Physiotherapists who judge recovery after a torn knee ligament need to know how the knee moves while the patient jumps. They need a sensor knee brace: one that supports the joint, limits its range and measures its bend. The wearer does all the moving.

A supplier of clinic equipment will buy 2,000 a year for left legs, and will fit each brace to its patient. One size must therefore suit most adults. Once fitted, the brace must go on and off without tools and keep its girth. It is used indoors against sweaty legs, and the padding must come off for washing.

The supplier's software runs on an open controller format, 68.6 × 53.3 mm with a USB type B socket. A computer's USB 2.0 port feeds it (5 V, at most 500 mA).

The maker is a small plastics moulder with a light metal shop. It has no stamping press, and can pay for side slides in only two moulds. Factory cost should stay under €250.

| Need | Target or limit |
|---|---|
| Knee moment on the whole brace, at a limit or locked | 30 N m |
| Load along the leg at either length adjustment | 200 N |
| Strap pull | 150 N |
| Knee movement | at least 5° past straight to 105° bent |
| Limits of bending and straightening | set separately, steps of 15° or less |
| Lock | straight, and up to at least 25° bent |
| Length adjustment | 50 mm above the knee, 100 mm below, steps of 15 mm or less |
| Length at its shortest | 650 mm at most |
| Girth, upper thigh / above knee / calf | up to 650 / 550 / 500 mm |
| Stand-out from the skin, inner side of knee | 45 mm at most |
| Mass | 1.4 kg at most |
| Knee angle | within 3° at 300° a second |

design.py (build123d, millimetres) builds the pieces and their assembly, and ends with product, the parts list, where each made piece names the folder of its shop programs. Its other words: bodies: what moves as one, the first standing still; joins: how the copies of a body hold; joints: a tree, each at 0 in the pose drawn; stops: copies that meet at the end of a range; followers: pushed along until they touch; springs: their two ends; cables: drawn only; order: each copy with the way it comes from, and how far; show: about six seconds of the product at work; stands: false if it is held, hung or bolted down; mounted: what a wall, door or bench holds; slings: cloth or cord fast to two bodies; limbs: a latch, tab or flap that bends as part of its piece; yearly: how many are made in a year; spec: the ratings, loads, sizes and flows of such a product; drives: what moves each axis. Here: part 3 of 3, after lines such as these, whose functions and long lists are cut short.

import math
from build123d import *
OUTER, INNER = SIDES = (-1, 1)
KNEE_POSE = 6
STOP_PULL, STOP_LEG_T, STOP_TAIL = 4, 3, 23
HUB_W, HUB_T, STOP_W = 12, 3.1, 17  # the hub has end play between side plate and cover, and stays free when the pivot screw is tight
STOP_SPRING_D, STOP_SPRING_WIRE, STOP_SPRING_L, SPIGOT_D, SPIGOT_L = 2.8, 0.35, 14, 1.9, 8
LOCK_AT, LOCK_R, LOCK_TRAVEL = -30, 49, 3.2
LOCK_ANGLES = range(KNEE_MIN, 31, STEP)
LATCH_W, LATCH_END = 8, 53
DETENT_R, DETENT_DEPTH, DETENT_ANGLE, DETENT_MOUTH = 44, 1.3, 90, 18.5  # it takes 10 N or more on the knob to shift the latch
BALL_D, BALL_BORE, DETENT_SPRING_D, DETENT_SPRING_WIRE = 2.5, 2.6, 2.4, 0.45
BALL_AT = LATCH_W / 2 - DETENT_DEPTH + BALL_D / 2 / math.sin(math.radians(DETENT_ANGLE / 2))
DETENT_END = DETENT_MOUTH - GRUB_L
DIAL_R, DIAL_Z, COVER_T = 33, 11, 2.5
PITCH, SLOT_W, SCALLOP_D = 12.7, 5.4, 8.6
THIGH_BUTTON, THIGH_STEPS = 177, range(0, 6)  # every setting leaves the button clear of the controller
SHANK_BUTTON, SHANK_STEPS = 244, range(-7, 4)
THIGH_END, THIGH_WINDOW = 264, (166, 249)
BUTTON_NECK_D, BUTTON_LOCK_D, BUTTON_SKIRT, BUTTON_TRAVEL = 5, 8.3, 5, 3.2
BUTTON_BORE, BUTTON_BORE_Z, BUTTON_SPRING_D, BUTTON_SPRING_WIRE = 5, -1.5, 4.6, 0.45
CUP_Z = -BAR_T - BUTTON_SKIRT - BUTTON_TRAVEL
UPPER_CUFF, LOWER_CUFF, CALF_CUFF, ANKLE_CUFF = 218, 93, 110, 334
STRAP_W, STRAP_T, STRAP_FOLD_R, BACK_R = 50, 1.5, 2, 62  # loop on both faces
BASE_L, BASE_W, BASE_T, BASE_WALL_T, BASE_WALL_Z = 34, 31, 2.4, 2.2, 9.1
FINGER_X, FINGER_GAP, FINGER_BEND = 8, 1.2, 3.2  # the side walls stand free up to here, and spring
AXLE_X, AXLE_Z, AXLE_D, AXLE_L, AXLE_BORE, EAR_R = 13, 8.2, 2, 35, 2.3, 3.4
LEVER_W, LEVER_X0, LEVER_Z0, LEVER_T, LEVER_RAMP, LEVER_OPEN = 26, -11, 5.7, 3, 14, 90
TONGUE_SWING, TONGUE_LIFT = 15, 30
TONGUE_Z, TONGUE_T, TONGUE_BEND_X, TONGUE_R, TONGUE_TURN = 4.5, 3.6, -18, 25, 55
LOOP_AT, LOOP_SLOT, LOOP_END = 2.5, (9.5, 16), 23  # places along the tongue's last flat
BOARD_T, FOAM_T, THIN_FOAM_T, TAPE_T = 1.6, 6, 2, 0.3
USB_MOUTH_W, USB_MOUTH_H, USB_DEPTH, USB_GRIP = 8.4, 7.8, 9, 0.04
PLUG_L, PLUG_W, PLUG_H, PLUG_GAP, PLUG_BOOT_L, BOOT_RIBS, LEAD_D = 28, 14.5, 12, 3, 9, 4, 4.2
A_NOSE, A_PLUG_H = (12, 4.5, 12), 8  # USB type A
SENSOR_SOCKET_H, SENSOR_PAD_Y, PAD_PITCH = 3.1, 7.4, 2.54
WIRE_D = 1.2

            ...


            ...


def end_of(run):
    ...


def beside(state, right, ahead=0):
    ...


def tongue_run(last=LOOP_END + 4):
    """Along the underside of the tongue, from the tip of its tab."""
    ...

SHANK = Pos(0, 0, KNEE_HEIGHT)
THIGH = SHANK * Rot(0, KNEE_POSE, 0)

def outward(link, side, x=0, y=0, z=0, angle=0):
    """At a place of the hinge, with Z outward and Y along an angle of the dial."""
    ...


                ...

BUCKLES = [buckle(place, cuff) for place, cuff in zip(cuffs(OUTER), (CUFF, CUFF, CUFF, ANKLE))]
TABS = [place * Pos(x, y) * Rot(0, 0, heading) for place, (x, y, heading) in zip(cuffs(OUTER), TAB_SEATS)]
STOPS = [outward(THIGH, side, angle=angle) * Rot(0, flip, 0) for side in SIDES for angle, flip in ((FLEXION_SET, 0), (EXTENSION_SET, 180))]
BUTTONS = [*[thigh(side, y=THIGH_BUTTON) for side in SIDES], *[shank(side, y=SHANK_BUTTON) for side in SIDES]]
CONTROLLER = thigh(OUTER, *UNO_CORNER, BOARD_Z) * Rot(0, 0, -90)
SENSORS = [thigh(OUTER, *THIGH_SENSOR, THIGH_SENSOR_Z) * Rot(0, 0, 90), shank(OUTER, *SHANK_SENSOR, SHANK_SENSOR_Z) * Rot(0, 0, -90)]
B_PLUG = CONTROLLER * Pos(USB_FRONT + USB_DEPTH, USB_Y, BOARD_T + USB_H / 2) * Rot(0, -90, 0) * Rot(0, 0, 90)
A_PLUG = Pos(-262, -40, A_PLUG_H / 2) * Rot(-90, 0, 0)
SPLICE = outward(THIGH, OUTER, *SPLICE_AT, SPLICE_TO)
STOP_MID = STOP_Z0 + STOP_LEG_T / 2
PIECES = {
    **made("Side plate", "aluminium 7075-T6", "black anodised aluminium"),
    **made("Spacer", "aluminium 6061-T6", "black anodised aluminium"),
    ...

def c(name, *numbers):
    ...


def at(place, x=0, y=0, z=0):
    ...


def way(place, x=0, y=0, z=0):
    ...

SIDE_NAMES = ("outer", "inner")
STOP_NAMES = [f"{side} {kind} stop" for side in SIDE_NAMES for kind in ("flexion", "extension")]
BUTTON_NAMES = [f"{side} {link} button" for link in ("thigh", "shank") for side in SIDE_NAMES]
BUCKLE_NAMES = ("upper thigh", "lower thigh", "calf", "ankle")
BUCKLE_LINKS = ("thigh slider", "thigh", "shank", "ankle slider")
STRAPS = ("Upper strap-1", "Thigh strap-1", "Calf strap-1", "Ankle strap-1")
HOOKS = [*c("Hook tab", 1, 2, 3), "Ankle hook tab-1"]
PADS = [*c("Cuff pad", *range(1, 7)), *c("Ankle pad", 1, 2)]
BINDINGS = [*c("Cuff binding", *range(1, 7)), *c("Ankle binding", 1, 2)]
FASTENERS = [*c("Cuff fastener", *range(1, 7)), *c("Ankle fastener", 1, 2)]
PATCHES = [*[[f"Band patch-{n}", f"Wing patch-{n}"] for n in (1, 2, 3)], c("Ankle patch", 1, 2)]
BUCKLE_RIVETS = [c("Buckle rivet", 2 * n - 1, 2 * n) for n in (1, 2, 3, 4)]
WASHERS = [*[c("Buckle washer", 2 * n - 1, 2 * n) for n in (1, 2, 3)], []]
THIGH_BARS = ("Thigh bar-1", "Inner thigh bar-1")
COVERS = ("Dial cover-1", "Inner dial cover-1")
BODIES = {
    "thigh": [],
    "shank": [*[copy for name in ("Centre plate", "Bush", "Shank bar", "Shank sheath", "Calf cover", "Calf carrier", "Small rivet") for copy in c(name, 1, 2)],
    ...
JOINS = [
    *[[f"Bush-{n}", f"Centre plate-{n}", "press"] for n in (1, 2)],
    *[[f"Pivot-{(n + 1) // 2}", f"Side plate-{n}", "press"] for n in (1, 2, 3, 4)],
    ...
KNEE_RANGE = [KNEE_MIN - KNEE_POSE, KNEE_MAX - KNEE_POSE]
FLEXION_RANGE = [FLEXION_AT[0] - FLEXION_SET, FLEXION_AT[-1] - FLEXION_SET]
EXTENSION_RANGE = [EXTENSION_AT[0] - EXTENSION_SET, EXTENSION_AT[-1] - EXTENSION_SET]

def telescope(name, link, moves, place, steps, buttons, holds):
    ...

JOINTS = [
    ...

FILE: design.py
    telescope("thigh length", "thigh", "thigh slider", BUTTONS[0], THIGH_STEPS, BUTTON_NAMES[:2], ["Button-1", "Thigh bar-1"]),
    telescope("shank length", "shank", "ankle slider", BUTTONS[2], SHANK_STEPS, BUTTON_NAMES[2:], ["Button-3", "Shank bar-1"]),
    *[{"name": name, "type": "slide", "on": link, "moves": name, "at": at(place), "axis": way(place, z=-1), "range": [0, BUTTON_TRAVEL]}
      for name, place, link in zip(BUTTON_NAMES, BUTTONS, 2 * ["thigh slider"] + 2 * ["ankle slider"])],
    *[{"name": f"{name} setting", "type": "hinge", "on": "thigh", "moves": f"{name} hub", "at": at(place, z=STOP_MID), "axis": [0, 1, 0],
       "range": EXTENSION_RANGE if k % 2 else FLEXION_RANGE, "holds_by": [f"Stop pin-{k + 1}", f"Side plate-{k + 1}"],
       "after": {name: STOP_PULL, "knee": KNEE_RANGE[0] - k % 2 * EXTENSION_RANGE[0]}} for k, (name, place) in enumerate(zip(STOP_NAMES, STOPS))],
    *[{"name": name, "type": "slide", "on": f"{name} hub", "moves": name, "at": at(place, z=STOP_MID), "axis": way(place, y=1), "range": [0, STOP_PULL]}
      for name, place in zip(STOP_NAMES, STOPS)],
    *[{"name": f"{name} lock", "type": "slide", "on": "thigh", "moves": f"{name} lock", "at": at(lock(side), y=LOCK_R), "axis": way(lock(side), y=-1), "range": [0, LOCK_TRAVEL],
       "holds_by": [f"Detent ball-{n}", f"Latch-{n}"], "after": {"knee": LOCK_ANGLES[2] - KNEE_POSE}} for n, (name, side) in enumerate(zip(SIDE_NAMES, SIDES), 1)],
    *[{"name": f"{name} detent", "type": "slide", "on": "thigh", "moves": f"{name} detent", "at": at(lock(side), BALL_AT, DETENT_R), "axis": way(lock(side), x=1),
       "range": [0, LATCH_W / 2 + BALL_D / 2 - BALL_AT + 0.1]} for name, side in zip(SIDE_NAMES, SIDES)],
    *[{"name": f"{name} buckle", "type": "hinge", "on": link, "moves": f"{name} lever", "at": at(place, AXLE_X, 0, AXLE_Z), "axis": way(place, y=1), "range": [0, LEVER_OPEN],
       "holds_by": [f"Buckle lever-{n}", f"Buckle base-{n}"], "after": {f"{name} finger {k}": FINGER_BEND for k in (1, 2)}}
      for n, (name, link, place) in enumerate(zip(BUCKLE_NAMES, BUCKLE_LINKS, BUCKLES), 1)],
    # With the lever open, the tongue swings about the lever's pin off the ledge and draws out; it stays on the strap's loop, which keeps its girth.
    *[{"name": f"{name} release", "type": "turn-slide", "on": link, "moves": f"{name} tongue", "at": at(place, AXLE_X, 0, AXLE_Z), "about": way(place, y=1),
       "axis": way(place, -cos(TONGUE_SWING), 0, sin(TONGUE_SWING)),
       "range": {"turn": [0, TONGUE_SWING], "slide": [0, TONGUE_LIFT]}, "comes_out": True, "holds_by": [f"Buckle tongue-{n}", f"Buckle lever-{n}"],
       "after": {f"{name} buckle": LEVER_OPEN, f"{name} release.turn": TONGUE_SWING}}
      for n, (name, link, place) in enumerate(zip(BUCKLE_NAMES, BUCKLE_LINKS, BUCKLES), 1)],
]

# The lever's two catches push the base's side walls apart as it shuts and opens.
FINGERS = [{"name": f"{name} finger {k}", "of": f"Buckle base-{n}", "at": at(place, FINGER_X, side * (BASE_W - BASE_WALL_T) / 2), "axis": way(place, z=-side), "range": [0, FINGER_BEND],
            "box": [[-BASE_L / 2, ys[0], -1], [FINGER_X, ys[1], BASE_WALL_Z + 1]]}
           for n, (name, place) in enumerate(zip(BUCKLE_NAMES, BUCKLES), 1) for k, side in enumerate(SIDES, 1)
           for ys in [sorted((side * (BASE_W / 2 - BASE_WALL_T - FINGER_GAP / 2), side * AXLE_L / 2))]]

SPRINGS = [
    *[{"copy": f"Stop spring-{n}", "from": [f"{name} hub", at(place, 0, -HUB_W / 2, STOP_MID)], "to": [name, at(place, 0, -HUB_W / 2 - STOP_SPRING_L, STOP_MID)]}
      for n, (name, place) in enumerate(zip(STOP_NAMES, STOPS), 1)],
    *[{"copy": f"Button spring-{n}", "from": ["thigh slider" if n < 3 else "ankle slider", at(place, z=CUP_Z)], "to": [name, at(place, z=BUTTON_BORE_Z)]}
      for n, (name, place) in enumerate(zip(BUTTON_NAMES, BUTTONS), 1)],
    *[{"copy": f"Detent spring-{n}", "from": ["thigh", at(lock(side), DETENT_END, DETENT_R)], "to": [f"{name} detent", at(lock(side), BALL_AT + BALL_D / 2, DETENT_R)]}
      for n, (name, side) in enumerate(zip(SIDE_NAMES, SIDES), 1)],
]


def put(copies, direction=None, travel=30):
    return {"put": [copies] if isinstance(copies, str) else copies, **({"from": direction, "travel": travel} if direction else {})}


def group(name, *steps):
    return {"group": name, "steps": list(steps)}


def side_steps(n, side):
    """One side of the brace: the two struts, then the hinge. The rivets go through the thigh bar first, and lie on their heads
    while the hinge is stacked on their shanks from the inner side; they are upset on the last plate."""
    name, out, inward = SIDE_NAMES[n - 1], [0, side, 0], [0, -side, 0]
    one = lambda piece, more=0: f"{piece}-{n + more}"
    two = lambda piece, more=0: c(piece, 2 * n - 1 + more, 2 * n + more)
    three = lambda piece: c(piece, *range(3 * n - 2, 3 * n + 1))
    four = lambda piece, more=0: c(piece, *range(4 * n - 3 + more, 4 * n + 1 + more))
    flexion, extension = 2 * n - 1, 2 * n

    def button_steps(more):
        return [*[put(one(piece, more), inward) for piece in ("Button", "Button spring", "Button cap")], put(two("Cap screw", 2 * more), inward)]

    return [
        group(f"{name} upper cuff", put(one("Thigh slider")), put(one("Thigh shell"), inward), put(four("Shell rivet"), inward)),
        group(f"{name} ankle cuff", put(one("Ankle slider")), put(one("Ankle shell"), inward), put(four("Shell rivet", 12), inward)),
        group(f"{name} calf cuff", put(one("Calf carrier")), put(one("Calf shell"), inward), put(two("Shell rivet", 8), inward)),
        group(f"{name} thigh strut", put(THIGH_BARS[n - 1]), put(one("Thigh sheath"), out), put(two("End rivet"), out),
              put(f"@{name} upper cuff", way(THIGH, z=-1), THIGH_END + 10), *button_steps(0)),
        group(f"{name} centre", put(one("Centre plate")), put(one("Bush"), out)),
        group(f"{name} shank strut", put(one("Shank bar")), put(one("Shank sheath"), out), put(two("End rivet", 4), out), put(f"@{name} ankle cuff", [0, 0, 1], ANKLE_CUFF + 20), *button_steps(2),
              put(f"@{name} centre", inward), put(three("Arm rivet"), out), put(f"@{name} calf cuff", inward), put(one("Calf cover"), out), put([*two("Long rivet", 8), one("Small rivet")], out)),
        group(f"{name} latch", put(one("Latch")), put(one("Lock pin"), out)),
        # Held by its spigot, each spring is pushed against the end of the window, and the hub drops in behind it: stop, hub and spring then stay together.
        *[step for k, face in ((flexion, out), (extension, inward)) for step in (
            group(f"{STOP_NAMES[k - 1]} hub", put(f"Stop hub-{k}"), put(f"Stop spring-{k}", way(STOPS[k - 1], y=-1))),
            group(STOP_NAMES[k - 1], put(f"Stop-{k}"), put(f"Stop pin-{k}", face), put(f"@{STOP_NAMES[k - 1]} hub", face)))],
        group(f"{name} pivot", put(f"Side plate-{extension}"), put(one("Pivot"), inward)),
        group(f"{name} side",
              put(f"@{name} thigh strut"), put(three("Plate rivet"), out), put(f"@{name} pivot", inward),
              put(one("Spacer"), inward), put(f"Liner-{extension}", inward), put(f"@{name} latch", inward), put(f"@{name} shank strut", inward),
              put(f"Liner-{flexion}", inward), put(f"Side plate-{flexion}", inward),
              *[put(one(piece), way(lock(side), x=1)) for piece in ("Detent ball", "Detent spring", "Detent screw")],
              put(f"@{STOP_NAMES[flexion - 1]}", out), put(f"@{STOP_NAMES[extension - 1]}", inward),
              put(COVERS[n - 1], out), put(one("Pivot screw"), out), put(one("Lock knob"), out), put(one("Knee plate"), inward), put(one("Pivot screw", 2), inward),
              put(two("Standoff"), inward), put(one("Thigh shell", 2), inward), put(two("Long rivet"), inward), put(two("Long rivet", 4), out),
              put(two("Knee fastener"), inward), put(one("Knee pad"), inward)),
    ]


ORDER = [
    *side_steps(1, OUTER), put("@outer side"),
    *side_steps(2, INNER), put("@inner side", [0, 1, 0], 60),
    *[step for n, (name, place) in enumerate(zip(BUCKLE_NAMES, BUCKLES), 1) for step in (
        put(PATCHES[n - 1], [0, 1, 0], 5),
        {"put": [STRAPS[n - 1]], "in_place": "threaded"},
        put(f"Buckle base-{n}", way(place, z=1)),
        *([put(WASHERS[n - 1], way(place, z=-1), 10)] if WASHERS[n - 1] else []), put(BUCKLE_RIVETS[n - 1], way(place, z=1)),
        {"put": [f"Buckle tongue-{n}"], "along": STRAPS[n - 1]},
        put(f"Buckle lever-{n}", way(place, z=1)), put(f"Buckle pin-{n}", way(place, y=-1), 40),
        group(f"{name} tab", put(HOOKS[n - 1]), put(f"Tab jaw-{n}", way(TABS[n - 1], y=1))), put(f"@{name} tab", way(TABS[n - 1], z=1), STRAP_W + 10))],
    # The binding is folded round the flat pad's edge and sewn through
    *[step for k, (pad, edge, tape) in enumerate(zip(PADS, BINDINGS, FASTENERS)) for step in (
        group(f"pad {k + 1}", put(pad), put(tape, [0, SIDES[k % 2], 0]), {"put": [edge], "in_place": "wound"}), put(f"@pad {k + 1}", [0, -SIDES[k % 2], 0], 15))],
    group("controller", put("Controller board-1"), put("USB socket-1", [0, -1, 0])),
    put(["Controller foam-1", *c("Sensor foam", 1, 2)], [0, -1, 0]), put("@controller", [0, -1, 0]), put(c("Sensor board", 1, 2), [0, -1, 0]),
    {"put": ["Wire splice-1"], "in_place": "wound"},
    *[{"put": [tape], "in_place": "wound"} for tape in ("Controller tape-1", "Thigh tape-1", "Shank tape-1")],
    put("USB B plug-1", way(THIGH, z=1)), put("USB A plug-1", [0, -1, 0]),
]

# Supply: one rail, 5 V from the computer's USB port through the lead and a 500 mA resettable fuse; the brace draws about 60 mA.
# There is no motor, brake, battery or stop button. Each sensor board makes its own 1.8 V and takes 5 V, ground, SDA and SCL
# by four wires from the splice, which four wires feed from the controller's 5V, GND, A4 and A5 pins.
# The shank sensor's address jumper is soldered shut (0x68); the thigh sensor's stays open (0x69).
HEADER_PINS = [(x, PAD_PITCH) for x in (40.64, 38.1, 63.5, 60.96)]  # GND, 5V, SCL, SDA, as on the sensors' pads
SENSOR_PADS = [((k - 1.5) * PAD_PITCH, -SENSOR_PAD_Y) for k in range(4)]


def cable(d, finish, points, first, last):
    spots = [Vector(p) for _, p in points]
    ways = [first, *[list(((b - m).normalized() + (m - a).normalized()).normalized()) for a, m, b in zip(spots, spots[1:], spots[2:])], last]
    return {"d": d, "finish": finish, "through": [[body, p, w] for (body, p), w in zip(points, ways)]}


def over_dial(points, body="thigh"):
    """Points behind and above the pivot, and off the dial's face."""
    return [(body, at(outward(THIGH if body == "thigh" else SHANK, OUTER, x, y, DIAL_Z + off))) for x, y, off in points]


def splice_mouth(k, layer):
    return [("thigh", at(SPLICE, (1.5 - k) * 1.8, y, layer * 1.6)) for y in (-7, 0)]


def controller_wire(k, finish, points):
    x, y = HEADER_PINS[k]
    start = [("thigh", at(CONTROLLER, x + along, y - aside, -down)) for along, aside, down in ((0, 0, 0), (4.5, 0.5 + k % 2 * 1.5, 4.5))]
    return cable(WIRE_D, finish, start + over_dial(points) + splice_mouth(k, 1), way(CONTROLLER, z=-1), way(SPLICE, y=1))


def sensor_wire(n, k, finish, points):
    body, (x, y) = ("thigh", "shank")[n], SENSOR_PADS[k]
    leaves = way(SENSORS[n], (-0.8, 0.9)[n], (-0.6, -0.44)[n])
    return cable(WIRE_D, finish, [(body, at(SENSORS[n], x, y, BOARD_T + WIRE_D / 2)), *points, *splice_mouth(k, -n)], leaves, way(SPLICE, y=1))


RED, PINK = "#c8302a plastic", "#d9a9a2 plastic"

CABLES = [
    controller_wire(0, "#d8d0cc plastic", [(-51, 113, 2), (-60, 100, 6), (-66, 85, 9), (-64, 68, 11), (-56, 52, 12), (-42, 39, 12), (-24, 29, 10)]),
    controller_wire(1, RED, [(-50, 114, 0), (-52, 101, 5), (-49, 85, 10), (-41, 65, 13), (-31, 48, 14), (-19, 34, 12)]),
    controller_wire(2, "#e8901a plastic", [(-46, 90, 2), (-42, 78, 9), (-33, 59, 15), (-19, 38, 13)]),
    controller_wire(3, "#ecc21c plastic", [(-43.5, 92, 2), (-40, 79, 9), (-31, 59, 15), (-17, 39, 13)]),
    *[sensor_wire(0, k, RED, over_dial([(-17 + 2 * k, 74, 7), (-21 + k, 63 - k, 7), (-32, 55 - 1.5 * k, 8), (-37 + 1.5 * k, 45, 8), (-28, 34 + 1.5 * k, 8)])) for k in (0, 1)],
    *[sensor_wire(0, k, RED, over_dial([(-15 + 1.5 * k, 77, 7), (-9 + 1.5 * k, 63, 8), (-9 + 1.5 * k, 49, 7), (-17 + 1.5 * k, 38, 6), (-17 + 1.5 * k, 30, 6)])) for k in (2, 3)],
    sensor_wire(1, 3, PINK, over_dial([(13, -36, 5), (0, -26, 3)], "shank") + over_dial([(-11, -13, 3), (-22, 7, 3), (-31, 22, 3), (-27, 30, 3), (-18, 28, 4)])),
    sensor_wire(1, 2, RED, over_dial([(17, -40, 4), (14, -29, 4), (-2, -22, 5)], "shank") + over_dial([(-19, -11, 5), (-31, 5, 5), (-38, 21, 5), (-33, 29, 6), (-21, 27, 5)])),
    sensor_wire(1, 1, RED, over_dial([(18.5, -42, 4), (16, -28, 5), (-1, -20, 6)], "shank") + over_dial([(-18, -9, 6), (-29, 4, 6), (-31, 15, 6), (-20, 22, 5)])),
    sensor_wire(1, 0, RED, over_dial([(20, -44, 3), (18, -28, 6), (0, -19, 7)], "shank") + over_dial([(-17, -8, 7), (-28, 4, 7), (-28, 16, 7), (-18, 23, 5)])),
    cable(LEAD_D, "#e6e3cf plastic", [("thigh", at(B_PLUG, z=USB_DEPTH + PLUG_GAP + PLUG_L + PLUG_BOOT_L)),
                                      *over_dial([(-4, 250, 14), (-22, 292, 14), (-66, 300, 0)]),
                                      *[("thigh", p) for p in ([-110, -40, 775], [-158, 30, 690], [-174, 60, 602], [-186, 60, 562], [-212, 62, 532], [-245, 80, 440], [-260, 110, 200], [-262, 95, 35])],
                                      ("thigh", at(A_PLUG, z=A_NOSE[2] + PLUG_L + PLUG_BOOT_L))], way(B_PLUG, z=1), way(A_PLUG, z=-1)),
]

LOOP_BAR = beside(end_of(tongue_run(LOOP_SLOT[1])), TONGUE_T / 2)  # where the strap pulls

product = {
    "name": "Sensor knee brace",
    "yearly": 2000,
    "pieces": PIECES,
    "bodies": BODIES,
    "joins": JOINS,
    "joints": JOINTS,
    "drives": [],  # the wearer moves every axis
    "stops": [{"joint": "knee", "at": KNEE_RANGE[0], "between": ["Centre plate-1", "Stop pin-2"]}, {"joint": "knee", "at": KNEE_RANGE[1], "between": ["Centre plate-1", "Stop pin-1"]}],
    "followers": [{"joint": f"{name} detent", "between": [f"Detent ball-{n}", f"Latch-{n}"], "toward": -1} for n, name in enumerate(SIDE_NAMES, 1)],
    "slings": [[strap, link, f"{name} tongue"] for strap, link, name in zip(STRAPS, BUCKLE_LINKS, BUCKLE_NAMES)],
    "limbs": FINGERS,
    "springs": SPRINGS,
    "cables": CABLES,
    "order": ORDER,
    "show": [{"light": True, "seconds": 0.4},
             {"move": {name: BUTTON_TRAVEL for name in BUTTON_NAMES}, "seconds": 0.3},
             {"move": {"thigh length": 4 * PITCH, "shank length": -4 * PITCH}, "seconds": 0.8}, {"move": {"thigh length": 0, "shank length": 0}, "seconds": 0.8},
             {"move": {name: 0 for name in BUTTON_NAMES}, "seconds": 0.3},
             {"move": {"knee": 74}, "seconds": 1.2}, {"move": {"knee": -KNEE_POSE}, "seconds": 0.5}, {"move": {"knee": 55}, "seconds": 0.8}, {"move": {"knee": 0}, "seconds": 0.9}],
    "stands": False,
    "mounted": c("Knee pad", 1, 2),  # the wearer's leg carries the brace by all four cuffs, with these at the knee
    "spec": {"grams": 1100,
             "volts": 5, "watts": 0.3,
             "loads": [{"joint": "knee", "newton_metres": 30}, {"joint": "thigh length", "newtons": 200}, {"joint": "shank length", "newtons": 200},
                       {"on": "Buckle tongue-3", "newtons": 150, "way": way(BUCKLES[2], -cos(TONGUE_TURN), 0, -sin(TONGUE_TURN)), "at": at(BUCKLES[2], LOOP_BAR[0], 0, LOOP_BAR[1])}]},
}
